**Hand-over after visit: relief-supply delivery drone**

The customer runs emergency supplies to mountain villages when roads are cut. They want a battery-powered cargo multicopter with a carrier for one parcel. They expect to take 100 a year.

**Load.** 2.75 kg of goods in their own carton, 200 x 154 x 115 mm, lying flat. One person loads it with the aircraft standing on the ground. The parcel is let go on command, after landing or in a low hover, and must stay held if power fails.

**Flight.** At least 12 minutes in the air at full load, with a fifth of the charge left. If one motor stops, the aircraft must come down upright; it need not hold its heading. The pilot flies by radio, and the base wants a picture over the mobile network.

**Size and mass.** It travels ready to fly in a van rack: it must fit a 1.3 m circle, propellers included, and stand no higher than 550 mm. Their permit stops at 12 kg take-off mass.

**Handling.** Landings on rough ground at three times its loaded weight. A 50 N sideways snag or shove at the bottom of the carrier must not break it. Light rain. Packs are changed by hand without tools. Their chargers are for 22.2 V lithium polymer packs. People work close to the propellers, so they want a stop on the aircraft and another from a distance, neither relying on software.

**Money.** Factory cost no more than EUR 4,500 with packs.

**Us.** We are a small metal and plastics workshop. We cannot lay up carbon or glass fibre, and a hundred a year will not pay for injection moulds.

---

**How many rotors in a 1.3 m circle**

I budget 7.62 kg for the aircraft with packs, carrier and empty carton. With 2.75 kg of goods it takes off at 10.37 kg, or 102 N.

Four rotors would be cheapest and could have the largest propellers, but a quadcopter that loses one corner tumbles. Eight would fit the circle with propellers of about 350 mm. They cost two more motors, controllers, arms and machined motor mounts, and the EUR 4,500 aim speaks against that. I take six.

With six, neighbouring motors stand as far apart as each stands from the centre. Standard 15 inch (381 mm) propellers at 396 mm leave 15 mm between tips and measure 792 + 381 = 1,173 mm overall. A 17 inch propeller with the same gap would need 1,325 mm. Folding arms would add hinges and play for nothing, since the rigid aircraft fits the rack.

In loaded hover each rotor lifts 17 N. Over a disc of 0.114 m² that takes 133 W ideally, or about 204 W at the shaft if the propeller is 65% efficient. At 5,600 rpm this is 0.35 N m, against 0.4 rated for a 4014 outrunner. At 7,000 rpm thrust and torque rise by 1.56, to about 26.5 N and 0.54 N m, against 0.6 peak. The propeller sits straight on the motor, without gearing. A clip on the shaft puts the thrust into the lower of two ball bearings.

With 84% efficiency through motor and controller, six rotors draw about 66 A at 22.2 V. Two 12 Ah packs in parallel give 24 x 0.8 / 66 = 0.29 h, or 17 minutes. A third pack of 1.64 kg would take the aircraft just over the 12 kg limit.

**Arms that must be stiff more than strong**

I size the arms for 30 N at the motor. From the outer clamp's face to the motor is 222 mm, so the root sees 6.7 N m. A 20 x 17 tube carries that at 18 MPa, so stiffness decides. Aluminium of the same section has about a third of the stiffness of high-modulus carbon and weighs 60 g against 35 g. We buy the carbon tubes cut and drilled.

Each tube lies in two split clamps 46 mm apart. The thrust pushes the outer one up with 30 x 227 / 46 = 148 N plus the thrust itself, 178 N, and the inner one down with 148 N. The clamps are milled from 7075 and sit between 1.5 mm 7075 plates, 26 mm apart. Carbon plates would be lighter, but we would have to buy them; laser-cut aluminium serves the cost aim. The upper level is two decks and a hatch. With the hatch off, the electronics lift out while the arms stay clamped.

At the tip, a 6061 box is milled to hold the tube, the motor and the speed controller, which is bonded to the lid that cools it. The leads run inside the arm in foam bushes.

**Holding a carton without power**

A winch is heavy and costly, and a gripper held shut by its motor drops the load when power fails. I use two claws that swing about pins above the carton's edges, with four hooks under it. One standard servo turns a 7 mm crank, and two links work both claws. If crank and links stopped in one line, the parcel's weight would have no lever on the servo, but only gear friction would take a small error. So the crank goes 8.5 degrees past that line, until the right link lies on a post, and there the weight keeps it shut. The link comes down 1 mm on the way, more than the folds should err. The post is one of the frame's own, screwed to the tray.

Turning the crank 70 degrees to the other side of the line pulls each lever in by 4.8 mm at 25 mm radius, about 11 degrees. The toes move from 19 mm under the carton to about 7 mm outside it. If card drags on the hooks with a friction of 0.4, each claw needs 14 N x 0.4 x 130 mm = 0.73 N m. Through the 25 mm levers and the crank that is at most 0.41 N m at the servo, against 0.7 rated.

The claw is flat 4 mm 7075. The hooks are separate 3 mm 5052, because 7075 will not take their tight bend. Fixed guides on a folded tray leave the carton 2 mm each side and keep the opening hooks from dragging it along. Flared stops hold it fore and aft.

The legs follow from loading. The hooks' undersides stand at 128 mm, so the 115 mm carton slides in with 13 mm to spare and is lifted into the open claws. The belly comes at 305 mm.

At 3 g each skid takes about 150 N and each leg 75 N. The legs splay 16 degrees, so the force acts 77 mm outside the socket's mouth: 5.8 N m, or 35 MPa in a 16 x 14 carbon tube. Turned aluminium bushes keep the screws from crushing the skids.

**Packs, skin and rain**

The packs lie flat on the hatch under the canopy, where a person reaches them from above. Foam supports them, straps hold them down, and two padded brackets stop their ends. At 3 g forward they push with 3.27 x 9.81 x 3 = 96 N. One bracket carries the camera. The other carries the satellite receiver and compass, which I want high above the battery leads. The 550 mm limit allows a fin that reaches 483 mm.

The canopy is a smooth shape that narrows upward, so it is vacuum-formed in ASA over one tool; printing something this size would cost more each time. The belly pan has ledges, bosses and louvres, which forming cannot give, so it is printed in nylon. Four bought toggle latches pull the canopy onto a foam seal and open by hand.

**Stopping six propellers**

Transistors on the power board cut the arms' supply whenever one line is grounded. A latching button in the tail grounds it by its own contact, and a radio's switch output does so from a distance. Neither needs the processor.

The flight controller and a steel weight, 65 g together, stand on four gel mounts of 1 N/mm. They ring at 40 Hz, well below the 93 Hz of loaded hover. A small computer with a modem sends the picture. The servo's lead has spare loops under the nose, so the carrier can be laid aside with its ties cut.

**Building it**

Saddles and power board go on the lower plate, then the belly pan, leg sockets and electronics. The carrier and skids are built aside and hung on. Six finished arms slide onto their saddles and plug in; caps, decks and hatch close the frame. Propellers, packs and canopy come last.

**Check against the visit note**

- 1.3 m circle: met, 1,173 mm. Height 550 mm: met, 483 mm.
- 12 kg: met at 10.37 kg. A tally of pieces and wires suggests nearer 10.7 kg, still inside as drawn. That leaves 1.3 kg for the changes below, whose mass is still to be added.
- Carton and goods: it fits, and one person can slide it in and lift it. Handling is to be tested. How that person tells the claws to shut with both hands on the carton has to be worked out.
- Held without power: by geometry. The crank rests against a fixed stop 8.5 degrees past dead centre, where the load keeps it shut; on dead centre itself, gear friction would have to take any small error. To be tested.
- Release on command: 0.41 of 0.7 N m needed by calculation, to be tested.
- Radio control and picture: radios, camera and modem are fitted; range is to be tested.
- 12 minutes loaded: 17 calculated, to be tested.
- One motor stopped: missed as it stands. Balance leaves four rotors working, 106 N against 102 N, or 105 N by the heavier tally, and less with tired packs. Heading is lost. So little is left for steering that stronger motors must replace the 4014s; their size, fuses and mass have to be worked out, and the arms checked for their thrust and, with more weight at the tip, for vibration.
- 3 g landing: the leg tubes see 35 MPa if all four share it, but 4 x 35 = 140 MPa if rough ground puts it all on one. The tube supplier's strength figure has to be set against that; skids, bonded joints and sockets are to be drop-tested.
- 50 N snag: to be tested. The claw takes 94 MPa, where 7075 yields at about 500, and the hook should give about 5 mm, but the link pushes the servo's output bearing with 260 N. The servo's maker must say whether it bears that; if not, the crank needs a bearing of its own.
- Light rain: to be tested; the belly is vented and drains.
- Packs without tools, 22.2 V: met as drawn, with 6S packs and with latches, straps and plugs that open by hand. The new plugs must do so too.
- Two stops without software: missed as it stands. The button needs none, but it sits inside the ring of propellers, so it guards people while they handle a stopped aircraft; turning propellers must be stopped from a distance. It must move onto a tail boom, beyond the propeller tips but inside the 1.3 m circle. So near the tips, a hand's clearance from turning blades has still to be checked. The distant one bypasses the flight processor but relies on the radio module's own firmware, so strictly that half is missed. A separate radio switch, coded by fixed logic, must ground the line instead. The boom with its root and lead, and the switch with its place and aerial, have to be worked out.
- EUR 4,500: not costed. Six rotors, aluminium plates and the formed canopy serve it, but the sum has to be done before release, changes included.
- A hundred a year with our means: we lay up no fibre and need no injection mould. Our hours for each aircraft are still to be reckoned.

Two more weak spots remain. I estimate the arms' sideways vibration at 91 to 105 Hz, which loaded hover meets, so we balance every propeller before it is fitted. That lessens the shaking but leaves the resonance: stiffer arms must lift it clear of hover, sized together with the new motors. And if one pack drops out, the other's plug carries 66 A against 45 A continuous, so the aircraft must land at once. Both packs need plugs and sockets rated for the whole hover current; their type has to be chosen, and the holes in power board and hatch worked out to suit.

Five changes are not yet in the model that follows, and all five hold up its release: motors, arms, button, distant stop and pack plugs.

design.py (build123d, millimetres) builds the pieces and their assembly, and ends with product, the parts list, where each made piece names the folder of its shop programs. Its other words: bodies: what moves as one, the first standing still; joins: how the copies of a body hold; joints: a tree, each at 0 in the pose drawn; after: joints that move first; holds_by: the pair that keeps a setting, or hand, or load; loops: pins that close a linkage; order: each copy with the way it comes from, and how far; show: about six seconds of the product at work; comes_out: pulls right out; in_place: wound, tied or threaded where it sits; carries: the load of its use; yearly: how many are made in a year; spec: the ratings, loads, sizes and flows of such a product; drives: what moves each axis; tools: tool points with their payload; balances: it walks, flies, swims or balances; harnesses: wires and cables with their ends, holds and runs, cut to length. Part 1 of 3:

FILE: design.py
"""Cargo hexacopter with a parcel carrier. The nose points to -y; bearings count anticlockwise from +x."""
import math
from functools import cache
from itertools import cycle

from build123d import *


# ---- Rotors and arms
MOTOR_R = 396  # centre to motor shaft
ARM_BEARINGS = [0, 60, 120, 180, 240, 300]
LAMP_BEARING = 120  # this arm carries the red lamp
ARM_Z = 323
ARM_D = 20
ARM_WALL = 1.5  # of high-modulus carbon
ARM_START = 115  # the tube's inner end, from the centre
ARM_BORE = ARM_D - 2 * ARM_WALL
LEAD_BUSH, LEAD_BUSH_R = (7, 18, 8), [117, 245]  # bore, outside and length of the foam; the first stands out of the tube's mouth
BOND = 0.1  # on the diameter, for adhesive
LEAD_IN = 0.4
PROP_D = 381  # 15 x 5 inch
PROP_HUB_D, PROP_HUB_H = 20, 5
PROP_SCREWS = [(0, -6), (0, 6)]  # standard seat: 4 mm pilot, two M3 12 apart
PROP_PILOT = 4
PROP_ANGLES = [-25, -60, -40, -30, -55, -43]
BLADE = [(5, 14, 4.2, 0), (22, 18, 4, 8), (42, 29, 3.4, 21), (70, 36, 3, 16), (105, 33, 2.5, 11),
         (140, 26, 2, 8), (172, 18, 1.4, 7), (PROP_D / 2, 8, 0.9, 6)]  # radius, chord, thickness, angle
AEROFOIL = [(-0.55, -0.1), (-0.25, -0.28), (0.1, -0.4), (0.36, -0.3), (0.45, 0), (0.36, 0.35), (0.1, 0.54), (-0.25, 0.4), (-0.55, 0.1)]
MOTOR_D, MOTOR_H = 46, 28  # outrunner 4014
STATOR_D, STATOR_H, COIL_H = 40, 14, 17
MOTOR_BASE_H = 4
MOTOR_PCD = 25  # standard base: four M3
MOTOR_BEARING = (5, 13, 4)  # 695ZZ
MOTOR_BEARING_Z = [1, 18]
MOTOR_CLIP = (3.2, 7, 0.6)  # E-clip DIN 6799: groove, outside, thickness; it puts the thrust into the lower bearing
SHAFT_OUT, SHAFT_SHOULDER, SHAFT_PLAY = 0.5, 7, 0.05  # the shaft's end below the base, its shoulder over the upper bearing
CLIP_Z = MOTOR_BEARING_Z[0] - MOTOR_CLIP[2] - SHAFT_PLAY
PHASE_X = 15  # where the motor's leads go down into the box

# ---- Motor box: origin on the motor's axis, at the height of the arm's
BOX_L, BOX_W, BOX_H, BOX_CORNER = 48, 35, 26, 4
BOX_WALL, BOX_ROOF, POCKET_CORNER = 2, 2.5, 3.5
COLLAR_D, COLLAR_END, ARM_STOP = 25, -48, -26
WIRE_BORE = 17
COLLAR_PIN_X = -37
SHAFT_RECESS = (9, 1)  # blind, so that no rain gets in
PHASE_SLOT = (12, 7)
LID_T = 1.5
LID_SCREWS = [(20, 13.5), (-20, -13.5)]
LID_BOSS, LID_THREAD, LID_DRILL = 20, 6, 7.5
LAMP_X, LAMP_STEM, LAMP_STEM_L, LAMP_D = 17.5, 6, 6, 10
ESC = (26, 16, 7)
ESC_X = -1

# ---- Centre frame
PLATE_T = 1.5
FRAME_GAP = 26
FLOOR_Z = ARM_Z - FRAME_GAP / 2  # top of the lower plate
DECK_Z = ARM_Z + FRAME_GAP / 2  # underside of the two decks
DECK_TOP = DECK_Z + PLATE_T
HATCH_TOP = DECK_TOP + PLATE_T
PLATE_QUARTER = [(114, 10), (108, 48), (94, 78), (34, 127)]
LOBE_END = 175
BAY_QUARTER = [(97, 48), (88, 57), (52, 57), (38, 85), (38, LOBE_END)]  # the opening between the decks
HATCH_QUARTER = [(111, 18), (103, 48), (92, 76), (32, 114), (26, 120)]
CLAMP_R = [123, 169]
CLAMP_W, CLAMP_T, CLAMP_SPLIT, CLAMP_PITCH = 34, 10, 0.5, 27  # screws at 0.6 N m: 240 MPa in the cap's crown
POST_D, POST_THREAD = 10, 9
SIDE_POSTS = [(x, y) for x in (105, -105) for y in (-14, 14)]
M3_CLEAR, M25_CLEAR, M4_CLEAR, PIN_HOLE = 3.4, 2.9, 4.5, 3.1
GROMMET_HOLE, GROMMET_BORE = 16, 12
BELLY_HOLE, BELLY_BORE = 8, 5

# ---- Canopy and hull
SEAM_Z = 343
CANOPY_WALL = 1.5
DOME = [(SEAM_Z, -142, 140, 124), (377, -139, 138, 121), (403, -132, 136, 115), (420, -119, 135, 104),
        (431, -96, 134, 84), (437, -48, 133, 58), (442, 4, 132, 43), (452, 36, 131, 34),
        (465, 56, 130, 28), (478, 72, 129, 25), (483, 82, 124, 18)]  # waterlines: z, nose, tail, half width
NOSE_FULLNESS, TAIL_FULLNESS = 2.4, 2.1  # 2 is an ellipse
HOOD_TIP, HOOD_HALF, HOOD_CORNER = 186, 23, 9
HOOD_SIDE = [(HOOD_TIP, SEAM_Z), (185, 349), (112, 390)]  # radius and z along the hood's ridge
WINDOW, WINDOW_Z, WINDOW_CORNER = (80, 18), 390, 6
PANE_T, PANE_LAP, PANE_BOND, PANE_Y = 1, 5, 0.1, -125
LATCH_SPOTS = [(120.5, -55, -16), (117, 55, 20), (-117, 55, 160), (-120.5, -55, 196)]  # x, y, bearing of the pad
LATCH_LEAN = 5
LATCH_PAD_W, LATCH_PAD_H = 24, 18
LATCH_DROP = 6  # the lever's pivot below the seam
LATCH_SCREWS = [-7, -13]
LATCH_T, LATCH_PIVOT, BAIL_D, BAIL_Z, BAIL_BACK, BAIL_REACH = 0.6, 4, 1.4, 2.8, -3, 10.7
CATCH_RIVETS = [(16, -3.2), (16, 3.2)]
RIVET_HOLE = 2.2
BELLY_Z = 305
HULL_WALL, HULL_INSET = 1.5, 3
STUB_END, STUB_HALF, STUB_CORNER = 177.5, 20, 4
LIP_H, LEDGE_T = 3, 2
SEAL_T, SEAL_SQUEEZE = 4, 1.2  # firm closed-cell foam, modulus 0.3 MPa: it pulls each latch with about 45 N
GASKET_T, ARM_SEAL, JACK_SEAL_D, GASKET_GRIP = 3, (25, 30), 14, 0.6  # squeezed to 2
LEDGE_Z = SEAM_Z - SEAL_T + SEAL_SQUEEZE
WHIP_SPOT, WHIP_STUD = (104, -87, -35), 8
BUTTON_Y, BUTTON_Z, BUTTON_D, BUTTON_THREAD, BUTTON_L, BUTTON_TAB = 139, 315, 12, 12, 18, 5
BUTTON_NOTCH = (16, 55, 2)  # about the button's seat, in lower plate and controller weight
PANEL_T = 3  # hull under the nuts of whip and button
STATUS_LAMP = (-60, -88)
BELLY_GROMMET = (-12, -84)
VENT_SPOT, VENT_SLOT, VENT_PITCH, VENT_LIP = (31.5, 54.5), (22, 3.5), 7.5, 3  # four louvres of three slots in the belly
HANK_X, HANK_Y, HANK_R = [36, 24, 12], -97, 13  # loops of the carrier's lead
TIE_LUG_H = 4

# ---- Landing gear
SKID_X, SKID_L = 188, 400
LEG_D, LEG_Y, LEG_SPLAY = 16, 68, 16
TUBE_WALL = 1  # of legs and skids
SLEEVE_D, SLEEVE_L = 30, 55
SKID_Z = SLEEVE_D / 2
PLUG_HEAD, PLUG_L = 2, 8
BUSH_L = 12  # inside the skid, round each screw
FOOT_D, FOOT_START, FOOT_SHOULDER, FOOT_END = 17, 4, 11, 27  # along the leg, from the skid's axis
SPIGOT_D = LEG_D - 2 * TUBE_WALL - BOND
LEG_TOP_X = SKID_X - (BELLY_Z - SKID_Z) * math.tan(math.radians(LEG_SPLAY))
SOCKET_IN, SOCKET_OUT, SOCKET_W, SOCKET_T, SOCKET_CORNER = -48, 13, 22, 8, 7
BARREL_D, BARREL_ROOT, BARREL_END, LEG_STOP, BARREL_PIN = 20, 5, 22, 3.5, 15  # down the leg, from the belly
SOCKET_SCREWS, HANGER_X, HANGER_PITCH, HANGER_THREAD = [-43, -19], -31, 10, 7.5
LEG_L = (BELLY_Z - SKID_Z) / math.cos(math.radians(LEG_SPLAY)) - LEG_STOP - FOOT_SHOULDER
HOLDER_UP = [144, 120]  # along the right and the left front leg
HOLDER_SWIVEL, HOLDER_REACH, HOLDER_H, HOLDER_D, HOLDER_EAR, HOLDER_SCREW_Y = 12, 60, 14, 23, 9, 15
AERIAL_LEAN, AERIAL_D, AERIAL_DOWN, AERIAL_UP = 8, 7, 122, 40

# ---- Parcel carrier
PARCEL, PARCEL_Z, HEADROOM = (200, 154, 115), 131, 5  # on the ground the carton slides in 13 under the hooks
SHEET_T, TRAY_T, CLAW_T, HOOK_T, SPLICE_T, STOP_T = 2, 2.5, 4, 3, 1.5, 3  # bends have an inside radius of one thickness
TRAY_Z, FLANGE_Z, TRAY_TOP = PARCEL_Z + PARCEL[2] + HEADROOM, 263.5, 269
TRAY_X, TRAY_Y = 105, LEG_Y + SOCKET_W / 2
TRAY_EDGE, TRAY_RELIEF = 97, 72  # between the flanges the floor is cut back for the guides' bends
TRAY_WINDOWS = [(-63, 0, 50, 92, 8), (63, 0, 50, 92, 8), (0, 32, 60, 60, 8)]  # x, y, length, width, corner
GUIDE_X, GUIDE_KNEE, GUIDE_FLARE = PARCEL[0] / 2 + 2, 150, (15, 14)  # fixed, behind the bands; length and angle of the lead-in
PIVOT_X, PIVOT_Z = 99, 261  # the claws swing out about these pins
PIN_D, PIN_PLAY, PIN_GRIP, PIN_NECK, PIN_THREAD = 5, 0.04, 4, 2, 8  # shoulder screw 5 f9 x 4, M4
M5_WASHER = (5.3, 10, 1)
END_PLAY = 0.5  # takes up the tray's bending tolerance
BAR_W, BAR_H, BAR_THREAD, BAR_DRILL = 12, 10, 10, 12  # the claw's bar
BAR_END = TRAY_Y - TRAY_T - M5_WASHER[2] - END_PLAY / 2
LEVER_T, LEVER_ROOT = 8, 6
CLAW_X = PIVOT_X + BAR_W / 2  # inner face of the bands
BAND_Y, BAND_W, BAND_CORNER = 59, 20, 3  # a hook gives 2 mm under 20 N sideways, and bears 80 N
CLAW_SHOULDER, CLAW_GUSSET = (58, -22), (30, -30)  # where these slopes leave the bar and meet the band; the shoulder clears the leg
CLAW_SCREWS = [-52, -36, 36, 52]
SPLICE_Z, SPLICE_H, SPLICE_PITCH = 175, 14, 10
HOOK_TOE, TOE_LAND, TOE_RAMP = 81, 0.6, 20  # the hook's tip from the centre, its thickness, and the angle of its ramp
STOP_W, STOP_PITCH, STOP_KNEE, STOP_FLARE, STOP_BEND = 24, 12, 149, (18, 20), 15  # the flare leads the carton in from 6 aside
HANGER_W, HANGER_SLOT = 20, (22, 9)
CRANK_Z, CRANK_R, CRANK_TURN = 286, 7, 70  # the turn counts from dead centre, where crank and links are drawn
LINK_W, LINK_T = 11, 3
HORN_D, HORN_T = 20, 3  # standard 25-tooth disc horn: four M3 on a 14 mm circle
CRANK_BORE, CRANK_COLLAR, CRANK_PLAY = 3.2, (7, 2.1), 0.4  # the collar lifts the links over the horn's screw
CRANK_BUSH_L = CRANK_COLLAR[1] + LINK_T + CRANK_PLAY
M3_WASHER, M3_SINK = (3.2, 7, 0.5), 6.72  # ISO 7089, ISO 10642
SERVO, SERVO_AXIS, SERVO_DOWN, SERVO_EAR_T = (40.4, 20, 36.7), 10.1, 26.7, 2.5  # standard servo case
SERVO_HOLES, SERVO_WINDOW, SERVO_HORN_TOP = (49.5, 10), (41, 20.5, 1), 16.6
SERVO_X = SERVO_AXIS - SERVO[0] / 2  # middle of the case
LINK_Y = -(LEVER_T + PIN_GRIP + LINK_T) / 2  # front face of the links
CRANK_STOP, CRANK_OVER = (16, LINK_Y + LINK_T / 2), 8.5  # shut, the right link lies on a frame post, this angle past dead centre: the load keeps it there
SERVO_Y = LINK_Y - CRANK_PLAY / 2 - CRANK_COLLAR[1] - SERVO_HORN_TOP  # where the ears seat
BRACKET_T, BRACKET_W, BRACKET_FOOT, BRACKET_TOP, BRACKET_SCREW, BRACKET_PITCH = 3, 60, 22, 301, 15, 36

# ---- Supply and electronics
PACK, PACK_GAP, PACK_LEAD_Y = (70, 175, 60), 2, -72
PAD, PAD_HOLE = (142, 172, 6), 8  # half squeezed, it still keeps the packs 1.3 over the hatch's screws
END_PAD, END_PAD_Z = (44, 18, GASKET_T), 25
PACK_Z = HATCH_TOP + PAD[2] + PACK[2] / 2
PACK_SIDE = PACK[0] + PACK_GAP / 2
STRAP_Y, STRAP_W, STRAP_T = 44, 20, 1.2
STAND_Y, STAND_W, STAND_FOOT, STAND_T = 91, 56, 25, 3  # padded, mast and camera bracket stop the ends of packs up to 180 long
STAND_SCREWS = [(-22, 18), (22, 18)]
UNIT_Y = 106  # receiver, camera, and their cables through the hatch
UNIT_SCREWS = [(-11, 0), (11, 0)]
MAST = dict(height=122.5, top_w=32, reach=28)
CAMERA_STAND = dict(height=42, top_w=STAND_W, reach=26)
STAND_NOTCH, STAND_CABLE_HOLE, STAND_CABLE_Y, STAND_STRAIGHT = (26, 28, 4), 10, 18, 15
MAST_WINDOW, MAST_BAR = (8, 74, 3), 6
GNSS_D, GNSS_H = 36, 12
CAMERA = (72, 22, 18)
BOARD_T, BOARD_HOLE = 1.6, 3.2
STANDOFF_L = 8
POWER_Z = FLOOR_Z + STANDOFF_L
POWER_APOTHEM, POWER_HALF_Y, WING_X, WING_Y = 64, 62, 95, (10, 47)
INLET_X, INLET_Y = 88, 33
INLET, INLET_PITCH, INLET_DRILL = (11, 22, 22), 10.9, 5.5  # XT90; its mouth stands over the hatch, so the plug is gripped by its body
POWER_HOLES = [(38, -22), (-38, -22), (INLET_X, 15), (-INLET_X, 15), (0, 46), (0, -42)]
PULSE_LINK = ["PWM1", "PWM2", "PWM3", "PWM4", "PWM5", "PWM6", "SERVO", "LIGHT", "STATUS", "HOLD", "LIVE", "GND"]  # the two cables between the boards
SERIAL_LINK = ["+5VP", "+5VP", "TX1", "RX1", "TX2", "RX2", "TX3", "RX3", "VOLTS1", "VOLTS2", "AMPS", "GND", "GND"]
GNSS_LINK = ["+5VG", "TX4", "RX4", "SCL", "SDA", "GND"]
COMPUTER_LINK = ["+5VC", "+5VC", "TX3", "RX3", "GND", "GND"]
RADIO_LINKS = [["+5VA", "TX1", "RX1", "GND"], ["+5VB", "TX2", "RX2", "GND", "CUT"]]
PULSE_X, SERIAL_X, COMPUTER_PLUG_X = 10.5, -10, 8
STOP_SOCKET = (9.5, 49)
SIGNAL_ASIDE = [-13.5, -13.5, 13.5, 13.5, -13.5, 13.5]  # each arm's signal socket, beside its XT60
PILOT_BOARD = (64, 36)  # flight controller
PILOT_HOLES = [(x, y) for x in (-27.5, 27.5) for y in (-13.5, 13.5)]
DAMPER_D, DAMPER_H, DAMPER_THREAD = 8, 12, 3.5
WEIGHT_T = 3  # board and steel weigh 65 g: on four gel mounts, 40 Hz upright and 23 sideways
RADIO, RADIO_X, RADIO_Y, RADIO_JACK = (30, 22, 8), 84, -35, 8
RADIO_SCREWS = [(-3, -7), (-3, 7)]
JACK_D, JACK_L, JACK_HOLE = 6.35, 13, 7.2  # SMA; 8 stand out of the belly for the coupling nut
COMPUTER, COMPUTER_Y = (52, 30, 14), -109
COMPUTER_SCREWS = [(-20, -8), (20, -8)]

UP = (Align.CENTER, Align.CENTER, Align.MIN)
DOWN = (Align.CENTER, Align.CENTER, Align.MAX)
CUT = Mode.SUBTRACT

# ---- Places
ARMS = [Rot(0, 0, a) * Pos(0, 0, ARM_Z) for a in ARM_BEARINGS]
TIPS = [arm * Pos(MOTOR_R, 0, 0) for arm in ARMS]
MOTORS = [tip * Pos(0, 0, BOX_H / 2) for tip in TIPS]
ROTORS = [Pos(motor.position) * Rot(0, 0, a) for motor, a in zip(MOTORS, PROP_ANGLES)]
LIDS = {a: tip * Pos(0, 0, -BOX_H / 2 - LID_T) for a, tip in zip(ARM_BEARINGS, TIPS)}
CLAMPS = [arm * Pos(r, 0, 0) for arm in ARMS for r in CLAMP_R]
CLAMP_SCREWS = [(0, -CLAMP_PITCH / 2), (0, CLAMP_PITCH / 2)]
MOTOR_SCREWS = [(MOTOR_PCD / 2 * math.cos(a), MOTOR_PCD / 2 * math.sin(a)) for a in map(math.radians, (45, 135, 225, 315))]
SIDES = [Rot(0, 0, 0), Rot(0, 0, 180)]
SKIDS = [side * Pos(SKID_X, 0, SKID_Z) * Rot(0, -LEG_SPLAY, 0) for side in SIDES]
LEGS = [skid * Pos(0, y, 0) for skid in SKIDS for y in (-LEG_Y, LEG_Y)]
SOCKETS = [side * Pos(LEG_TOP_X, y, BELLY_Z) for side in SIDES for y in (-LEG_Y, LEG_Y)]
LEG_POSTS = [tuple((socket * Pos(x, 0, 0)).position)[:2] for socket in SOCKETS for x in SOCKET_SCREWS]
POSTS = LEG_POSTS + SIDE_POSTS
SKID_ENDS = [skid * Rot(turn, 0, 0) * Pos(0, 0, SKID_L / 2 - PLUG_HEAD) for skid in SKIDS for turn in (90, -90)]
HOLDERS = [leg * Pos(0, 0, up) * Rot(0, 0, way * HOLDER_SWIVEL) for leg, up, way in zip((LEGS[0], LEGS[3]), HOLDER_UP, (1, -1))]
AERIAL_SEAT = Pos(HOLDER_REACH, 0, 0) * Rot(0, -AERIAL_LEAN, 0)
PADS = [Pos(x, y, 0) * Rot(0, 0, a) for x, y, a in LATCH_SPOTS]
LATCHES = [pad * Pos(0, 0, SEAM_Z) * Rot(0, 90 - LATCH_LEAN, 0) * Rot(0, 0, 180) * Pos(-LATCH_DROP, 0, 0) for pad in PADS]
WHIP = Pos(*WHIP_SPOT[:2], ARM_Z) * Rot(0, 0, WHIP_SPOT[2]) * Rot(0, 90, 0)
BUTTON = Pos(0, BUTTON_Y, BUTTON_Z) * Rot(-90, 0, 0)
RADIOS = [Pos(RADIO_X, RADIO_Y, FLOOR_Z), Pos(-RADIO_X, RADIO_Y, FLOOR_Z) * Rot(0, 0, 180)]
RADIO_BOLTS = [tuple((radio * Pos(spot)).position)[:2] for radio in RADIOS for spot in RADIO_SCREWS]
COMPUTER_BOLTS = [(x, COMPUTER_Y + y) for x, y in COMPUTER_SCREWS]
JACKS = [(way * (RADIO_X + RADIO_JACK), RADIO_Y) for way in (1, -1)]
STANDS = [side * Pos(0, STAND_Y, HATCH_TOP) for side in SIDES]
UNITS = [side * Pos(0, UNIT_Y, HATCH_TOP + stand["height"]) for side, stand in zip(SIDES, (MAST, CAMERA_STAND))]
FRONT = Rot(90, 0, 0)  # z to the nose, y up
FLIP = Rot(180, 0, 0)
FLANGES = [side * Pos(0, -TRAY_Y, 0) * FRONT for side in SIDES]
HANGERS = [flange * Pos(way * (LEG_TOP_X + HANGER_X), FLANGE_Z, 0) for flange in FLANGES for way in (1, -1)]
HANGER_RISE = BELLY_Z - SOCKET_T / 2 - FLANGE_Z
FLANGE_SCREWS = [way * x for x in (STOP_PITCH / 2, LEG_TOP_X + HANGER_X - HANGER_PITCH / 2, LEG_TOP_X + HANGER_X + HANGER_PITCH / 2) for way in (1, -1)]
CLAWS = [side * Pos(PIVOT_X, 0, PIVOT_Z) for side in SIDES]
HOOKS = [side * Pos(CLAW_X + CLAW_T, y, SPLICE_Z) for side in SIDES for y in (-BAND_Y, BAND_Y)]
SPLICES = [hook * Pos(HOOK_T, 0, 0) * Rot(0, 90, 0) for hook in HOOKS]
SERVO_SEAT = Pos(0, SERVO_Y, CRANK_Z) * Rot(-90, 0, 0)
SERVO_SCREWS = [(SERVO_X + x * SERVO_HOLES[0] / 2, y * SERVO_HOLES[1] / 2) for x in (-1, 1) for y in (-1, 1)]
BRACKET_SCREWS = [(SERVO_X + x * BRACKET_PITCH / 2, SERVO_Y - BRACKET_SCREW) for x in (-1, 1)]
PINS = [*(claw * Rot(a, 0, 0) * Pos(0, 0, BAR_END) for claw in CLAWS for a in (90, -90)),  # the bars' ends
        *(Pos(x, -LEVER_T / 2, CRANK_Z) * FRONT for x in (PIVOT_X, -PIVOT_X))]  # levers
CRANK_PINS = [(CRANK_R, 0), (-CRANK_R, 0)]


# ---- The skin
def faired(rows, count=32):
    """Rows at even steps, on curves that pass through the given ones without overshooting."""
    steps = [math.dist(a, b) for a, b in zip(rows, rows[1:])]
    rates = [[(v - u) / h for u, v in zip(a, b)] for a, b, h in zip(rows, rows[1:], steps)]
    slopes = [rates[0], *([2 * p * q / (p + q) if p * q > 0 else 0 for p, q in zip(a, b)] for a, b in zip(rates, rates[1:])), rates[-1]]
    out = []
    for i in range(count):
        s, k = i * sum(steps) / (count - 1), 0
        while k < len(steps) - 1 and s > steps[k]:
            s, k = s - steps[k], k + 1
        t, h = s / steps[k], steps[k]
        out.append([(1 + 2 * t) * (1 - t) ** 2 * a + t * (1 - t) ** 2 * h * p + t * t * (3 - 2 * t) * b + t * t * (t - 1) * h * q
                    for a, b, p, q in zip(rows[k], rows[k + 1], slopes[k], slopes[k + 1])])
    return out


def waterline(z, nose, tail, half):
    """The dome's outline at one height: full at the nose, slimmer at the tail."""
    points = []
    for turn in map(math.radians, range(90, 450, 15)):
        c, s = math.cos(turn), math.sin(turn)
        n = TAIL_FULLNESS if s > 0 else NOSE_FULLNESS
        r = (abs(c) ** n + abs(s) ** n) ** (-1 / n)
        points.append(Vector(half * r * c, (nose + tail) / 2 + (tail - nose) / 2 * r * s, z))
    return Wire([Edge.make_spline(points, periodic=True, parameters=list(range(len(points) + 1)))])


@cache
def dome(wall=0):
    """Dome and fin as one surface; with a wall, the room inside."""
    rows, lines = faired(DOME), []
    for k, (z, nose, tail, half) in enumerate(rows):
        a, b = rows[max(k - 1, 0)], rows[min(k + 1, len(rows) - 1)]
        inset = [wall * math.tan(math.atan2(b[0] - a[0], abs(b[i] - a[i])) / 2) for i in (1, 2, 3)]
        lines.append(waterline(z - wall, nose + inset[0], tail - inset[1], half - inset[2]))
    return Solid.make_loft(lines)


def blister(side, back, half, lean, corner, wall):
    """A drafted swelling that grows out of the dome along +x: a hood, or a pad for a catch."""
    normals = [Vector(b[1] - a[1], a[0] - b[0]).normalized() for a, b in zip(side, side[1:])]
    with BuildPart() as swelling:
        for k, point in enumerate(side):
            m, n = normals[max(k - 1, 0)], normals[min(k, len(normals) - 1)]
            m = Vector(0, 1) if k == 0 else m
            x, z, _ = Vector(point) - (m + n) * (wall / (1 + m.dot(n)))
            with BuildSketch(Plane.XY.offset(z)):
                with Locations(((x + back + wall) / 2, 0)):
                    RectangleRounded(x - back - wall, 2 * (half - wall - (z - SEAM_Z) * math.tan(math.radians(lean))), corner - wall)
        loft(ruled=True)
    return swelling.part


@cache
def canopy_body(wall=0):
    pad_top = (-LATCH_PAD_H * math.tan(math.radians(LATCH_LEAN)), SEAM_Z + LATCH_PAD_H)
    pad = blister([(0, SEAM_Z), pad_top, (-14, pad_top[1] + 12)], -26, LATCH_PAD_W / 2, LATCH_LEAN, 4, wall)
    hood = blister(HOOD_SIDE, 85, HOOD_HALF, 8, HOOD_CORNER, wall)
    with BuildPart() as body:
        add(dome(wall))
        with PolarLocations(0, len(ARMS)):
            add(hood)
        with Locations(*PADS):
            add(pad)
    return body.part


def plan(inset, end, half, corner):
    """The body from above: the dome's rim, set in, with a lobe for each arm."""
    _, nose, tail, width = DOME[0]
    with BuildSketch() as outline:
        add(Face(waterline(0, nose + inset, tail - inset, width - inset)))
        with PolarLocations(end - 40, len(ARMS)):
            RectangleRounded(80, 2 * half, corner)
    return outline.sketch


def rim_plan():
    body = plan(0, HOOD_TIP, HOOD_HALF, HOOD_CORNER)
    with BuildSketch() as outline:
        add(body)
        with Locations(*[pad * Pos(-10, 0) for pad in PADS]):
            RectangleRounded(20, LATCH_PAD_W, 4)
    return outline.sketch


def hull_plan(wall=0):
    return plan(HULL_INSET + wall, STUB_END - wall, STUB_HALF - wall, STUB_CORNER - wall)


def make_canopy():
    outside, inside = canopy_body(), canopy_body(CANOPY_WALL)
    with BuildPart() as canopy:
        add(outside)
        add(inside, mode=CUT)
        with BuildSketch(Plane.XZ.offset(100)):
            with Locations((0, WINDOW_Z)):
                RectangleRounded(*WINDOW, WINDOW_CORNER)
        extrude(amount=50, mode=CUT)
        with Locations(*[latch * Pos(p) for latch in LATCHES for p in CATCH_RIVETS]):
            Cylinder(RIVET_HOLE / 2, 8, mode=CUT)
    return canopy.part


def make_window():
    with BuildPart() as pane:
        with Locations((0, PANE_Y, WINDOW_Z)):
            Box(WINDOW[0] + 2 * PANE_LAP, 50, WINDOW[1] + 2 * PANE_LAP)
        add(dome(CANOPY_WALL + PANE_BOND), mode=Mode.INTERSECT)
        add(dome(CANOPY_WALL + PANE_BOND + PANE_T), mode=CUT)
    return pane.part


def make_hull():
    outside, inside, rim = hull_plan(), hull_plan(HULL_WALL), rim_plan()
    height = SEAM_Z + LIP_H - BELLY_Z
    with BuildPart() as hull:
        extrude(Pos(0, 0, BELLY_Z) * outside, height)
        chamfer(hull.faces().sort_by(Axis.Z)[0].edges(), HULL_WALL)
        with Locations(*LATCHES):  # pads under the latches
            with Locations((-8, 0, 0)):
                Box(21, 14, 10, align=DOWN)
        extrude(Pos(0, 0, LEDGE_Z - LEDGE_T) * rim, LEDGE_T)  # ledge for the seal
        with Locations(*[socket * Pos(-1, 0, 0) for socket in SOCKETS]):  # buttresses over the legs
            Cone(15, 5, 24, align=UP)
        with Locations(WHIP, BUTTON):
            Cylinder(9.8, 8, align=DOWN)
        extrude(Pos(0, 0, BELLY_Z + HULL_WALL) * inside, height, mode=CUT)
        with Locations(*[(x, y, BELLY_Z) for x, y in LEG_POSTS]):  # bosses between sockets and lower plate
            Cylinder(8, FLOOR_Z - PLATE_T - BELLY_Z, align=UP)
            Cylinder(M3_CLEAR / 2, 10, mode=CUT)
        with Locations(*[(x, y, BELLY_Z) for x, y in RADIO_BOLTS + COMPUTER_BOLTS]):  # these units are unscrewed from outside
            Cylinder(4, FLOOR_Z - PLATE_T - BELLY_Z, align=UP)
            Cylinder(M3_CLEAR / 2, 10, mode=CUT)
        with Locations(*[arm * Pos(STUB_END, 0, 0) * Rot(0, 90, 0) for arm in ARMS]):
            Cylinder(ARM_D / 2 + 0.4, 6, mode=CUT)
        for seat, d in ((WHIP, 6), (BUTTON, BUTTON_D)):
            with Locations(seat * Pos(0, 0, -PANEL_T)):
                Cylinder(d / 2 + 0.2, 4 * PANEL_T, mode=CUT)
                Cylinder(8.3, 4, align=DOWN, mode=CUT)  # flat for the nut
        with Locations(*[latch * Pos(x, 0, 0) for latch in LATCHES for x in LATCH_SCREWS]):
            Cylinder(0.9, 10, align=DOWN, mode=CUT)
        with BuildSketch(Plane.XY.offset(BELLY_Z)):
            with Locations(*JACKS):
                Circle(JACK_HOLE / 2)
            with Locations(STATUS_LAMP):
                Circle(LAMP_STEM / 2 + 0.1)
            with Locations(BELLY_GROMMET):
                Circle(BELLY_HOLE / 2)
        extrude(amount=HULL_WALL, mode=CUT)
        for side in SIDES:  # the front louvres scoop air in and the rear ones draw it out; all drain the floor and vent the barometer
            with Locations(side * Pos(0, VENT_SPOT[1], BELLY_Z)):
                with GridLocations(2 * VENT_SPOT[0], VENT_PITCH, 2, 3):
                    Box(*VENT_SLOT, HULL_WALL, align=UP, mode=CUT)
                    with Locations((0, -(VENT_SLOT[1] + HULL_WALL) / 2)):
                        Box(VENT_SLOT[0], HULL_WALL, VENT_LIP, align=DOWN)
        with Locations(*[(x, HANK_Y, BELLY_Z) for x in HANK_X]):  # bridges for cable ties
            Box(4, 9, TIE_LUG_H, align=DOWN)
            Box(4, 4, TIE_LUG_H / 2, align=DOWN, mode=CUT)
    return hull.part


def make_seal():
    outside, inside = rim_plan(), hull_plan()
    with BuildPart() as seal:
        extrude(outside, SEAL_T)
        extrude(inside, SEAL_T, mode=CUT)
    return seal.part


def make_arm_seal():
    """Between the outer clamp and the hull's wall, tight on the tube."""
    with BuildPart() as seal:
        with BuildSketch():
            RectangleRounded(*ARM_SEAL, 2)
            Circle((ARM_D - GASKET_GRIP) / 2, mode=CUT)
        extrude(amount=GASKET_T)
    return seal.part


def make_jack_seal():
    """Between belly and lower plate, tight on a radio's jack."""
    return ring(JACK_D - GASKET_GRIP, JACK_SEAL_D, GASKET_T)


# ---- Centre frame
def quartered(corners):
    """A whole outline from the corners of its first quarter."""
    half = corners + [(-x, y) for x, y in reversed(corners)]
    return half + [(-x, -y) for x, y in half]


def plate_outline(clamp_hole):
    """What lower plate and decks share: the outline, the clamp and post holes, a window at each arm."""
    with BuildSketch() as outline:
        Polygon(*quartered(PLATE_QUARTER), align=None)
        with PolarLocations(LOBE_END - 40, len(ARMS)):
            Rectangle(80, CLAMP_W + 2)
        fillet(outline.vertices(), 3)
        with PolarLocations(0, len(ARMS)):
            with Locations(*[(r, y) for r in CLAMP_R for _, y in CLAMP_SCREWS]):
                Circle(clamp_hole / 2, mode=CUT)
            with Locations((sum(CLAMP_R) / 2, 0)):
                SlotOverall(32, 18, mode=CUT)
        with Locations(*POSTS):
            Circle(M3_CLEAR / 2, mode=CUT)
    return outline.sketch


def make_lower_plate():
    outline = plate_outline(PIN_HOLE)  # close holes line the saddles up
    with BuildPart() as plate:
        with BuildSketch():
            add(outline)
            with Locations(*POWER_HOLES, *RADIO_BOLTS, *COMPUTER_BOLTS, *[(x, UNIT_Y + y) for x, y in PILOT_HOLES]):
                Circle(M3_CLEAR / 2, mode=CUT)
            with Locations(*JACKS):
                Circle(JACK_HOLE / 2, mode=CUT)
            with Locations(STATUS_LAMP):
                Circle(4, mode=CUT)
            with Locations(BELLY_GROMMET):
                Circle(7, mode=CUT)
            Circle(32, mode=CUT)  # lightening holes
            with PolarLocations(63, len(ARMS)):
                SlotOverall(44, 30, mode=CUT)
            with Locations((0, 80)):
                SlotOverall(40, 30, rotation=90, mode=CUT)
            with Locations((0, BUTTON_Y)):
                RectangleRounded(*BUTTON_NOTCH, mode=CUT)
        extrude(amount=PLATE_T)
    return plate.part


def make_deck():
    """Ties the three arms of one side; one deck fits both sides."""
    outline = plate_outline(M3_CLEAR)
    with BuildSketch() as bay:
        Polygon(*quartered(BAY_QUARTER), align=None)
    with BuildPart() as deck:
        with BuildSketch() as side:
            add(outline)
            add(bay.sketch, mode=CUT)
            Rectangle(2 * LOBE_END, 2 * LOBE_END, align=(Align.MAX, Align.CENTER), mode=CUT)
            fillet(side.vertices().filter_by(lambda v: any(abs(v.X - x) < 0.001 for x, _ in BAY_QUARTER)), 3)
            with PolarLocations(CLAMP_R[0], len(ARMS)):
                Circle(M3_CLEAR / 2, mode=CUT)
        extrude(amount=PLATE_T)
    return deck.part


def make_hatch():
    """Joins the decks and carries the packs. With it off, boards and units lift out and the arms stay clamped."""
    with BuildPart() as hatch:
        with BuildSketch() as outline:
            Polygon(*quartered(HATCH_QUARTER), align=None)
            fillet(outline.vertices(), 3)
            with Locations(*POSTS):
                Circle(M3_CLEAR / 2, mode=CUT)
            with PolarLocations(0, 2):
                with Locations(*[(x, STAND_Y + y) for x, y in STAND_SCREWS]):
                    Circle(M3_CLEAR / 2, mode=CUT)
                with Locations((0, UNIT_Y)):
                    Circle(GROMMET_HOLE / 2, mode=CUT)
            with GridLocations(2 * PACK_SIDE + 3, 2 * STRAP_Y, 2, 2):
                RectangleRounded(3, STRAP_W + 3, 1.2, mode=CUT)
            with Locations((INLET_X, INLET_Y), (-INLET_X, INLET_Y)):  # the packs' plugs pass here
                RectangleRounded(16, 28, 4, mode=CUT)
            Circle(26, mode=CUT)  # lightening holes
            with PolarLocations(56, 6, 30):
                Circle(17, mode=CUT)
        extrude(amount=PLATE_T)
    return hatch.part


def clamp_half(way):
    """Half of a split clamp; its bore lies along x through the origin."""
    with BuildPart() as half:
        with BuildSketch(Plane.YZ):
            with Locations((0, way * (FRAME_GAP + CLAMP_SPLIT) / 4)):
                Rectangle(CLAMP_W, (FRAME_GAP - CLAMP_SPLIT) / 2)
            Circle(ARM_D / 2, mode=CUT)
        extrude(amount=CLAMP_T / 2, both=True)
        chamfer(half.edges().filter_by(GeomType.CIRCLE), LEAD_IN)
    return half.part


def make_clamp_saddle():
    blank = clamp_half(-1)
    with BuildPart() as saddle:
        add(blank)
        with Locations(*CLAMP_SCREWS):
            Cylinder(3 / 2, FRAME_GAP, mode=CUT)  # M3
    return saddle.part


def make_clamp_cap():
    blank = clamp_half(1)
    with BuildPart() as cap:
        add(blank)
        with Locations(*CLAMP_SCREWS):
            Cylinder(M3_CLEAR / 2, FRAME_GAP, mode=CUT)
        Cylinder(3 / 2, FRAME_GAP, mode=CUT)  # M3, for the screw that clocks the arm
    return cap.part


def make_frame_post():
    with BuildPart() as post:
        Cylinder(POST_D / 2, FRAME_GAP, align=UP)
        chamfer(post.edges().filter_by(GeomType.CIRCLE), LEAD_IN)
        Cylinder(2.5 / 2, FRAME_GAP, align=UP, mode=CUT)
        with Locations((0, 0, 0), (0, 0, FRAME_GAP)):
            Cylinder(3 / 2, 2 * POST_THREAD, mode=CUT)  # M3
    return post.part


def strip(points, t, radius=None):
    """The edge view of a bent sheet: points along its middle; the inside radius is one thickness unless given."""
    with BuildSketch() as edge_view:
        with BuildLine():
            FilletPolyline(*points, radius=(radius or t) + t / 2)
        trace(line_width=t)
    return edge_view.sketch


def stand(height, top_w, reach):
    """A C of sheet: two feet on the hatch, a back against the packs' ends, a shelf for a unit."""
    t = STAND_T
    edge_view = strip([(STAND_FOOT, t / 2), (t / 2, t / 2), (t / 2, height - t / 2), (reach, height - t / 2)], t)
    side = [(STAND_W / 2, 0), (STAND_W / 2, STAND_STRAIGHT), (top_w / 2, height - STAND_STRAIGHT), (top_w / 2, height)]
    with BuildPart() as bracket:
        extrude(Plane.YZ * edge_view, STAND_W / 2, both=True)
        with BuildSketch(Plane.XZ):
            Polygon(*side, *[(-x, z) for x, z in reversed(side)], align=None)
        extrude(amount=-reach, mode=Mode.INTERSECT)
        with BuildSketch():
            with Locations(*STAND_SCREWS):
                Circle(M3_CLEAR / 2)
        extrude(amount=t, mode=CUT)
        with BuildSketch(Plane.XZ):  # room for the grommet
            RectangleRounded(*STAND_NOTCH)
        extrude(amount=-STAND_FOOT, mode=CUT)
        with BuildSketch(Plane((0, UNIT_Y - STAND_Y, height))):
            with Locations(*UNIT_SCREWS):
                Circle(M3_CLEAR / 2)
        extrude(amount=-t, mode=CUT)
    return bracket.part


def make_receiver_mast():
    blank = stand(**MAST)
    with BuildPart() as mast:
        add(blank)
        with BuildSketch(Plane.XZ):  # the bar between the windows takes the cable ties
            with Locations((0, MAST["height"] / 2)):
                with GridLocations(MAST_WINDOW[0] + MAST_BAR, 0, 2, 1):
                    RectangleRounded(*MAST_WINDOW)
        extrude(amount=-STAND_T, mode=CUT)
        with Locations((0, STAND_CABLE_Y, MAST["height"])):
            Hole(STAND_CABLE_HOLE / 2, STAND_T)
    return mast.part


def make_camera_bracket():
    return stand(**CAMERA_STAND)


def make_battery_pad():
    with BuildPart() as pad:
        with BuildSketch():
            RectangleRounded(*PAD[:2], 6)
            with Locations(*LEG_POSTS):
                Circle(PAD_HOLE / 2, mode=CUT)
        extrude(amount=PAD[2])
    return pad.part


def make_end_pad():
    with BuildPart() as pad:
        with BuildSketch():
            RectangleRounded(*END_PAD[:2], 3)
        extrude(amount=END_PAD[2])
    return pad.part


def make_controller_weight():
    with BuildPart() as weight:
        with BuildSketch():
            RectangleRounded(*PILOT_BOARD, 3)
            with Locations(*PILOT_HOLES):
                Circle(BOARD_HOLE / 2, mode=CUT)
            with Locations((0, BUTTON_Y - UNIT_Y)):
                RectangleRounded(*BUTTON_NOTCH, mode=CUT)
        extrude(amount=WEIGHT_T)
    return weight.part


# ---- Arms
def make_arm():
    with BuildPart() as arm:
        with BuildSketch(Plane.YZ):
            Circle(ARM_D / 2)
            Circle(ARM_BORE / 2, mode=CUT)
        extrude(amount=MOTOR_R + ARM_STOP - ARM_START)
        with Locations((CLAMP_R[0] - ARM_START, 0, 0)):
            Cylinder(PIN_HOLE / 2, ARM_D, align=UP, mode=CUT)
        with Locations((MOTOR_R + COLLAR_PIN_X - ARM_START, 0, 0)):
            Cylinder(PIN_HOLE / 2, 2 * ARM_D, rotation=(90, 0, 0), mode=CUT)
    return arm.part


def make_lead_bush():
    """Tight on the braid and in the arm: it keeps the leads off the tube's wall and mouth."""
    return ring(*LEAD_BUSH)


def box_pocket():
    with BuildSketch() as pocket:
        Rectangle(BOX_L - 2 * BOX_WALL, BOX_W - 2 * BOX_WALL)
        for x, y in LID_SCREWS:  # corners left full for the lid's screws
            with Locations((math.copysign(BOX_L / 2, x), math.copysign(BOX_W / 2, y))):
                Rectangle(LID_BOSS, LID_BOSS, rotation=45, mode=CUT)
        fillet(pocket.vertices(), POCKET_CORNER)
    return pocket.sketch


def make_motor_box():
    pocket = box_pocket()
    with BuildPart() as box:
        with BuildSketch():
            RectangleRounded(BOX_L, BOX_W, BOX_CORNER)
        extrude(amount=BOX_H / 2, both=True)
        with Locations(Pos(COLLAR_END, 0, 0) * Rot(0, 90, 0)):
            Cylinder(COLLAR_D / 2, -COLLAR_END - BOX_L / 2, align=UP)
            Cylinder((ARM_D + BOND) / 2, ARM_STOP - COLLAR_END, align=UP, mode=CUT)
            Cone((ARM_D + BOND) / 2 + LEAD_IN, (ARM_D + BOND) / 2, LEAD_IN, align=UP, mode=CUT)
            Cylinder(WIRE_BORE / 2, -COLLAR_END, align=UP, mode=CUT)
        with Locations(Pos(COLLAR_PIN_X, 0, 0) * FRONT):
            Cylinder(3 / 2, 2 * COLLAR_D, mode=CUT)  # M3: the screws seat on the collar, and their tips pin the bonded tube
        extrude(Pos(0, 0, -BOX_H / 2) * pocket, BOX_H - BOX_ROOF, mode=CUT)
        with BuildSketch(Plane.XY.offset(BOX_H / 2)):
            with Locations(*MOTOR_SCREWS):
                Circle(M3_CLEAR / 2)
            with Locations((PHASE_X, 0)):
                SlotOverall(*PHASE_SLOT, rotation=90)
        extrude(amount=-BOX_ROOF, mode=CUT)
        with Locations((0, 0, BOX_H / 2)):
            Hole(SHAFT_RECESS[0] / 2, SHAFT_RECESS[1])
        with Locations(*[(x, y, -BOX_H / 2) for x, y in LID_SCREWS]):
            Cylinder(2.5 / 2, LID_THREAD, align=UP, mode=CUT)  # M2.5
            Cylinder(2.05 / 2, LID_DRILL, align=UP, mode=CUT)
    return box.part


def make_box_lid():
    with BuildPart() as lid:
        with BuildSketch():
            RectangleRounded(BOX_L, BOX_W, BOX_CORNER)
            with Locations(*LID_SCREWS):
                Circle(M25_CLEAR / 2, mode=CUT)
        extrude(amount=LID_T)
    return lid.part


def make_lamp_lid():
    blank = make_box_lid()
    with BuildPart() as lid:
        add(blank)
        with Locations((LAMP_X, 0, LID_T)):
            Hole(LAMP_STEM / 2 + 0.1)
    return lid.part


def make_propeller_cap():
    with BuildPart() as cap:
        with BuildSketch():
            Circle(PROP_HUB_D / 2)
            Circle(M4_CLEAR / 2, mode=CUT)
            with Locations(*PROP_SCREWS):
                Circle(M3_CLEAR / 2, mode=CUT)
        extrude(amount=SHEET_T)
    return cap.part


# ---- Landing gear
def socket_plan():
    with BuildSketch() as outline:
        with Locations(((SOCKET_IN + SOCKET_OUT) / 2, 0)):
            RectangleRounded(SOCKET_OUT - SOCKET_IN, SOCKET_W, SOCKET_CORNER)
    return outline.sketch


def make_leg_socket():
    """Origin where the leg's axis meets the belly."""
    outline, splay = socket_plan(), Rot(0, -LEG_SPLAY, 0)
    with BuildPart() as socket:
        extrude(outline, -SOCKET_T)
        with Locations(splay * Pos(0, 0, -BARREL_ROOT)):
            Box(40, 40, 20, align=DOWN, mode=CUT)  # shoulder, square to the leg
            Cylinder(BARREL_D / 2, BARREL_END - BARREL_ROOT, align=DOWN)
        with Locations(splay * Pos(0, 0, -BARREL_END)):
            Cylinder((LEG_D + BOND) / 2, BARREL_END - LEG_STOP, align=UP, mode=CUT)
            Cone((LEG_D + BOND) / 2 + LEAD_IN, (LEG_D + BOND) / 2, LEAD_IN, align=UP, mode=CUT)
        with Locations(splay * Pos(0, 0, -BARREL_PIN) * FRONT):
            Cylinder(PIN_HOLE / 2, 2 * BARREL_D, mode=CUT)
        with Locations(*[(x, 0, 0) for x in SOCKET_SCREWS]):
            Cylinder(M3_CLEAR / 2, SOCKET_T, align=DOWN, mode=CUT)
        for x in (HANGER_X - HANGER_PITCH / 2, HANGER_X + HANGER_PITCH / 2):  # M3 from both sides: one socket fits all corners
            with Locations(Pos(x, 0, -SOCKET_T / 2) * FRONT):
                Cylinder(2.5 / 2, SOCKET_W, mode=CUT)
                with Locations((0, 0, SOCKET_W / 2), (0, 0, -SOCKET_W / 2)):
                    Cylinder(3 / 2, 2 * HANGER_THREAD, mode=CUT)
    return socket.part


def make_leg():
    with BuildPart() as leg:
        with BuildSketch():
            Circle(LEG_D / 2)
            Circle(LEG_D / 2 - TUBE_WALL, mode=CUT)
        extrude(amount=LEG_L)
        with Locations(Pos(0, 0, LEG_L + LEG_STOP - BARREL_PIN) * FRONT):
            Cylinder(M3_CLEAR / 2, 2 * LEG_D, mode=CUT)
    return leg.part


def make_leg_foot():
    """Bonded into the leg and coped to the skid, whose axis is y."""
    with BuildPart() as foot:
        with Locations((0, 0, FOOT_START)):
            Cylinder(FOOT_D / 2, FOOT_SHOULDER - FOOT_START, align=UP)
            Cylinder(SPIGOT_D / 2, FOOT_END - FOOT_START, align=UP)
        chamfer(foot.edges().sort_by(Axis.Z)[-1], LEAD_IN)
        Cylinder(4 / 2, FOOT_END, align=UP, mode=CUT)  # M4
        Cylinder(LEG_D / 2, 2 * FOOT_D, rotation=(90, 0, 0), mode=CUT)
    return foot.part


def make_skid():
    with BuildPart() as skid:
        with BuildSketch(Plane.XZ):
            Circle(LEG_D / 2)
            Circle(LEG_D / 2 - TUBE_WALL, mode=CUT)
        extrude(amount=SKID_L / 2 - PLUG_HEAD, both=True)
        with Locations((0, -LEG_Y), (0, LEG_Y)):
            Cylinder(M4_CLEAR / 2, 2 * LEG_D, mode=CUT)
    return skid.part


def make_skid_plug():
    with BuildPart() as plug:
        Cylinder(LEG_D / 2, PLUG_HEAD, align=UP)
        Cylinder(SPIGOT_D / 2, PLUG_L, align=DOWN)
        ends = plug.edges().filter_by(GeomType.CIRCLE).sort_by(Axis.Z)
        chamfer([ends[0], ends[-1]], LEAD_IN)
    return plug.part


def make_skid_bush():
    with BuildPart() as bush:
        Cylinder(SPIGOT_D / 2, BUSH_L)
        chamfer(bush.edges().filter_by(GeomType.CIRCLE), LEAD_IN)
        Cylinder(M4_CLEAR / 2, LEG_D, rotation=(90, 0, 0), mode=CUT)
    return bush.part


def make_skid_sleeve():
    with BuildPart() as sleeve:
        with BuildSketch():
            Circle(SLEEVE_D / 2)
            Circle(LEG_D / 2, mode=CUT)
        extrude(amount=-SLEEVE_L)
    return sleeve.part


def make_aerial_holder():
    with BuildPart() as holder:
        Cylinder(HOLDER_D / 2, HOLDER_H)
        with BuildSketch(Plane.YZ):
            RectangleRounded(7, 10, 2)
        extrude(amount=HOLDER_REACH)
        with BuildSketch(Plane.YZ):  # ears for the pinch screw
            with Locations((HOLDER_SCREW_Y / 2, 0)):
                SlotCenterToCenter(HOLDER_SCREW_Y, 10)
        extrude(amount=HOLDER_EAR / 2, both=True)
        with Locations(AERIAL_SEAT):
            Cylinder(AERIAL_D / 2 + 2.5, 18)
            Cylinder(AERIAL_D / 2 + 0.1, 18, mode=CUT)
        Cylinder(LEG_D / 2, HOLDER_H, mode=CUT)
        chamfer(holder.edges().filter_by(GeomType.CIRCLE).filter_by(lambda e: abs(e.radius - LEG_D / 2) < 0.01), LEAD_IN)
        with Locations((0, HOLDER_SCREW_Y, 0)):
            Box(1.5, 2 * HOLDER_SCREW_Y, HOLDER_H, mode=CUT)
            Cylinder(M3_CLEAR / 2, HOLDER_EAR, rotation=(0, 90, 0), mode=CUT)
    return holder.part


# ---- Parcel carrier
def guide_line():
    """The middle of a guide's sheet, seen from the nose."""
    x, knee = GUIDE_X + TRAY_T / 2, GUIDE_KNEE - TRAY_Z
    tip = Vector(x, knee) + Vector(0, -GUIDE_FLARE[0]).rotate(Axis.Z, GUIDE_FLARE[1])
    return [(TRAY_EDGE, TRAY_T / 2), (x, TRAY_T / 2), (x, knee), (tip.X, tip.Y)]


def make_carrier_tray():
    """Two flanges stand up for hangers and pivots. Four guides hang down: they centre the carton and strip it off the opening hooks."""
    t, y, top = TRAY_T, TRAY_Y - TRAY_T / 2, TRAY_TOP - TRAY_Z
    edge_view, guide_view = strip([(-y, top), (-y, t / 2), (y, t / 2), (y, top)], t), strip(guide_line(), t)
    with BuildPart() as guide:
        extrude(Plane.XZ * guide_view, BAND_W / 2, both=True)
        fillet(guide.faces().sort_by(Axis.Z)[0].edges().sort_by(SortBy.LENGTH)[:2], BAND_CORNER)
    with BuildPart() as tray:
        extrude(Plane.YZ * edge_view, TRAY_X, both=True)
        with PolarLocations(TRAY_EDGE, 2):
            Box(TRAY_X, 2 * TRAY_RELIEF, t, align=(Align.MIN, Align.CENTER, Align.MIN), mode=CUT)
        with Locations(*[side * Pos(0, y) for side in SIDES for y in (-BAND_Y, BAND_Y)]):
            add(guide.part)
        with BuildSketch():
            for x, y, *size in TRAY_WINDOWS:
                with Locations((x, y)):
                    RectangleRounded(*size)
        extrude(amount=t, mode=CUT)
        with Locations(*[Pos(spot) * FLIP for spot in [*BRACKET_SCREWS, CRANK_STOP]]):
            CounterSinkHole(M3_CLEAR / 2, M3_SINK / 2, t, 90)
        with BuildSketch(Plane.XZ):
            with Locations(*[(x, FLANGE_Z - TRAY_Z) for x in FLANGE_SCREWS]):
                Circle(M3_CLEAR / 2)
            with Locations(*[(x, PIVOT_Z - TRAY_Z) for x in (-PIVOT_X, PIVOT_X)]):
                Circle(PIN_D / 2)
        extrude(amount=TRAY_Y, both=True, mode=CUT)
    return tray.part


def make_hanger():
    with BuildPart() as hanger:
        with BuildSketch():
            with Locations((0, HANGER_RISE / 2)):
                RectangleRounded(HANGER_W, HANGER_RISE + SOCKET_T - 0.4, 2)
                SlotOverall(*HANGER_SLOT, rotation=90, mode=CUT)
                with GridLocations(HANGER_PITCH, HANGER_RISE, 2, 2):
                    Circle(M3_CLEAR / 2, mode=CUT)
        extrude(amount=SHEET_T)
    return hanger.part


def stop_line():
    """The middle of a stop band's sheet, from its screws: down, and outward."""
    knee = Vector(STOP_KNEE - FLANGE_Z, STOP_T / 2)
    tip = knee + Vector(-STOP_FLARE[0], 0).rotate(Axis.Z, -STOP_FLARE[1])
    return [(TRAY_TOP - FLANGE_Z, knee.Y), (knee.X, knee.Y), (tip.X, tip.Y)]


def make_stop_band():
    edge_view = strip(stop_line(), STOP_T, STOP_BEND)
    with BuildPart() as band:
        extrude(Plane.YZ * edge_view, STOP_W / 2, both=True)
        fillet(band.edges().group_by(SortBy.LENGTH)[0], BAND_CORNER)
        with GridLocations(STOP_PITCH, 0, 2, 1):
            Cylinder(M3_CLEAR / 2, STOP_T, align=UP, mode=CUT)
    return band.part


def bar_outline():
    """The claw's bar and its lever, seen from the side."""
    with BuildSketch() as outline:
        Rectangle(2 * BAR_END, BAR_H)
        Rectangle(LEVER_T, CRANK_Z - PIVOT_Z + BAR_W / 2, align=(Align.CENTER, Align.MIN))
        fillet(outline.vertices().sort_by_distance((0, 0))[:2], LEVER_ROOT)
    return outline.sketch


def make_claw_bar():
    """Turns about y between the tray's flanges. The link works on its middle, so both bands are held alike."""
    outline = bar_outline()
    with BuildPart() as bar:
        extrude(Plane.YZ * outline, BAR_W / 2, both=True)
        with Locations(*[Rot(a, 0, 0) * Pos(0, 0, BAR_END) for a in (90, -90)]):
            Hole(4 / 2, BAR_THREAD)  # M4
            Hole(3.3 / 2, BAR_DRILL)
        with Locations(Pos(0, 0, CRANK_Z - PIVOT_Z) * FRONT, *[Pos(0, y, 0) * Rot(0, 90, 0) for y in CLAW_SCREWS]):
            Cylinder(4 / 2, BAR_W, mode=CUT)  # M4
    return bar.part

def claw_outline():
    """Two bands on a yoke, seen from the side, about the pivot."""
    inner, outer, bottom = BAND_Y - BAND_W / 2, BAND_Y + BAND_W / 2, SPLICE_Z - SPLICE_H / 2 - PIVOT_Z
    half = [(CLAW_SHOULDER[0], BAR_H / 2), (CLAW_SHOULDER[0], -BAR_H / 2), (outer, CLAW_SHOULDER[1]), (outer, bottom),
            (inner, bottom), (inner, CLAW_GUSSET[1]), (CLAW_GUSSET[0], -BAR_H / 2)]
    with BuildSketch() as outline:
        Polygon(*[(-y, z) for y, z in half], *reversed(half), align=None)
        fillet(outline.vertices(), BAND_CORNER)
        with Locations(*[(y, 0) for y in CLAW_SCREWS]):
            Circle(M4_CLEAR / 2, mode=CUT)
    return outline.sketch


def make_claw():
    outline, seat = claw_outline(), Plane.YZ.offset(BAR_W / 2)
    with BuildPart() as claw:
        extrude(seat * outline, CLAW_T)
        with BuildSketch(seat):
            with Locations((-BAND_Y, SPLICE_Z - PIVOT_Z), (BAND_Y, SPLICE_Z - PIVOT_Z)):
                with GridLocations(SPLICE_PITCH, 0, 2, 1):
                    Circle(3 / 2)  # M3
        extrude(amount=CLAW_T, mode=CUT)
    return claw.part


def make_hook():
    """Origin on the face that lies on the claw's band, between the screws."""
    t, sole, toe = HOOK_T, PARCEL_Z - SPLICE_Z - HOOK_T, HOOK_TOE - CLAW_X - CLAW_T
    edge_view = strip([(t / 2, SPLICE_H / 2), (t / 2, sole + t / 2), (toe, sole + t / 2)], t)
    with BuildPart() as hook:
        extrude(Plane.XZ * edge_view, BAND_W / 2, both=True)
        with BuildSketch(Plane.YZ):
            with GridLocations(SPLICE_PITCH, 0, 2, 1):
                Circle(M3_CLEAR / 2)
        extrude(amount=t, mode=CUT)
        with Locations(Pos(toe, 0, sole + TOE_LAND) * Rot(0, -TOE_RAMP, 0)):  # the ramp gets under a low or bulged carton
            Box(BAND_W, BAND_W, t, align=UP, mode=CUT)
    return hook.part


def make_splice():
    with BuildPart() as splice:
        with BuildSketch():
            RectangleRounded(SPLICE_H, BAND_W + 2, 2)
            with GridLocations(0, SPLICE_PITCH, 1, 2):
                Circle(M3_CLEAR / 2, mode=CUT)
        extrude(amount=SPLICE_T)
    return splice.part


def make_link():
    with BuildPart() as link:
        with BuildSketch():
            SlotCenterToCenter(PIVOT_X - CRANK_R, LINK_W)
            with GridLocations(PIVOT_X - CRANK_R, 0, 2, 1):
                Circle(PIN_D / 2, mode=CUT)
        extrude(amount=-LINK_T)
    return link.part


def make_crank_bush():
    """Screwed tight to the horn; the link turns on it."""
    with BuildPart() as bush:
        Cylinder(CRANK_COLLAR[0] / 2, CRANK_COLLAR[1], align=UP)
        Cylinder((PIN_D - PIN_PLAY) / 2, CRANK_BUSH_L, align=UP)
        chamfer(bush.edges().sort_by(Axis.Z)[-1], LEAD_IN / 2)
        Cylinder(CRANK_BORE / 2, CRANK_BUSH_L, align=UP, mode=CUT)
    return bush.part


def make_servo_bracket():
    """Origin on the tray, under the middle of the servo, in the face that its ears lie on."""
    t, floor = BRACKET_T, TRAY_Z + TRAY_T
    edge_view = strip([(t / 2, BRACKET_TOP - floor), (t / 2, t / 2), (BRACKET_FOOT, t / 2)], t)
    with BuildPart() as bracket:
        extrude(Plane.YZ * edge_view, BRACKET_W / 2, both=True)
        with BuildSketch(Plane.XZ):
            with Locations((0, CRANK_Z - floor)):
                RectangleRounded(*SERVO_WINDOW)
                with GridLocations(*SERVO_HOLES, 2, 2):
                    Circle(M3_CLEAR / 2)
        extrude(amount=-t, mode=CUT)
        with Locations((0, BRACKET_SCREW, t)):
            with GridLocations(BRACKET_PITCH, 0, 2, 1):
                Hole(M3_CLEAR / 2, t)
    return bracket.part


# ---- Boards
def make_power_board():
    with BuildPart() as board:
        with BuildSketch() as outline:
            RegularPolygon(POWER_APOTHEM, 6, major_radius=False, rotation=30)  # an edge faces each arm
            Rectangle(2 * WING_X, 2 * POWER_HALF_Y, mode=Mode.INTERSECT)
            with Locations((0, sum(WING_Y) / 2)):
                Rectangle(2 * WING_X, WING_Y[1] - WING_Y[0])
            fillet(outline.vertices(), 2)
            with Locations(*POWER_HOLES):
                Circle(BOARD_HOLE / 2, mode=CUT)
            with Locations((0, INLET_Y)):
                with GridLocations(2 * INLET_X, INLET_PITCH, 2, 2):
                    Circle(INLET_DRILL / 2, mode=CUT)
        extrude(amount=BOARD_T)
    return board.part


def make_flight_controller():
    with BuildPart() as board:
        with BuildSketch():
            RectangleRounded(*PILOT_BOARD, 3)
            with Locations(*PILOT_HOLES):
                Circle(BOARD_HOLE / 2, mode=CUT)
        extrude(amount=BOARD_T)
    return board.part


# ---- Bought units
def make_motor_base():
    bore, outside, width = MOTOR_BEARING
    with BuildPart() as base:
        with BuildSketch():
            Circle(STATOR_D / 2)
            with PolarLocations(STATOR_D / 2 - 1, 4):
                Circle(7.5, mode=CUT)
            with Locations(*MOTOR_SCREWS):
                Circle(3 / 2, mode=CUT)
        extrude(amount=MOTOR_BASE_H)
        Cylinder(8, MOTOR_BEARING_Z[1] + width, align=UP)  # bearing tube
        Cylinder(outside / 2 - 1, MOTOR_H, align=UP, mode=CUT)
        with Locations((0, 0, 0), (0, 0, MOTOR_BEARING_Z[1])):
            Cylinder(outside / 2, MOTOR_BEARING_Z[0] + width, align=UP, mode=CUT)
    return base.part


def make_motor_stator():
    with BuildPart() as stator:
        with Locations((0, 0, MOTOR_H / 2)):
            Cylinder(STATOR_D / 2, STATOR_H)
            Cylinder(STATOR_D / 2 - 1.5, COIL_H)  # the coils' ends
            Cylinder(8, MOTOR_H, mode=CUT)
            with PolarLocations(STATOR_D / 2 - 3, 18, 10):
                Box(10, 1.2, MOTOR_H, mode=CUT)
    return stator.part


def make_motor_bell():
    with BuildPart() as bell:
        with Locations((0, 0, MOTOR_BASE_H + 0.5)):
            Cylinder(MOTOR_D / 2, MOTOR_H - MOTOR_BASE_H - 1.5, align=UP)
            chamfer(bell.edges().sort_by(Axis.Z)[-1], 1.5)
            Cylinder(STATOR_D / 2 + 0.3, MOTOR_H - MOTOR_BASE_H - 3.5, align=UP, mode=CUT)  # inside the magnets
        with BuildSketch(Plane.XY.offset(MOTOR_H)):  # air windows between six spokes
            with PolarLocations(15, 6):
                RectangleRounded(8, 10, 2.5)
        extrude(amount=-4, mode=CUT)
        with Locations((0, 0, MOTOR_H)):
            Cylinder(PROP_HUB_D / 2, 5, align=DOWN)
            Cylinder(MOTOR_BEARING[0] / 2, MOTOR_H + SHAFT_OUT, align=DOWN)  # shaft
            Cylinder(SHAFT_SHOULDER / 2, MOTOR_H - MOTOR_BEARING_Z[1] - MOTOR_BEARING[2] - SHAFT_PLAY, align=DOWN)
            Cylinder(PROP_PILOT / 2, PROP_HUB_H + 1, align=UP)
            with Locations(*PROP_SCREWS):
                Cylinder(3 / 2, 5, align=DOWN, mode=CUT)
        chamfer(bell.edges().sort_by(Axis.Z)[-1], LEAD_IN)
        with BuildSketch(Plane.XY.offset(CLIP_Z)):  # groove for the clip
            Circle(MOTOR_BEARING[0] / 2)
            Circle(MOTOR_CLIP[0] / 2, mode=CUT)
        extrude(amount=MOTOR_CLIP[2] + SHAFT_PLAY, mode=CUT)
    return bell.part
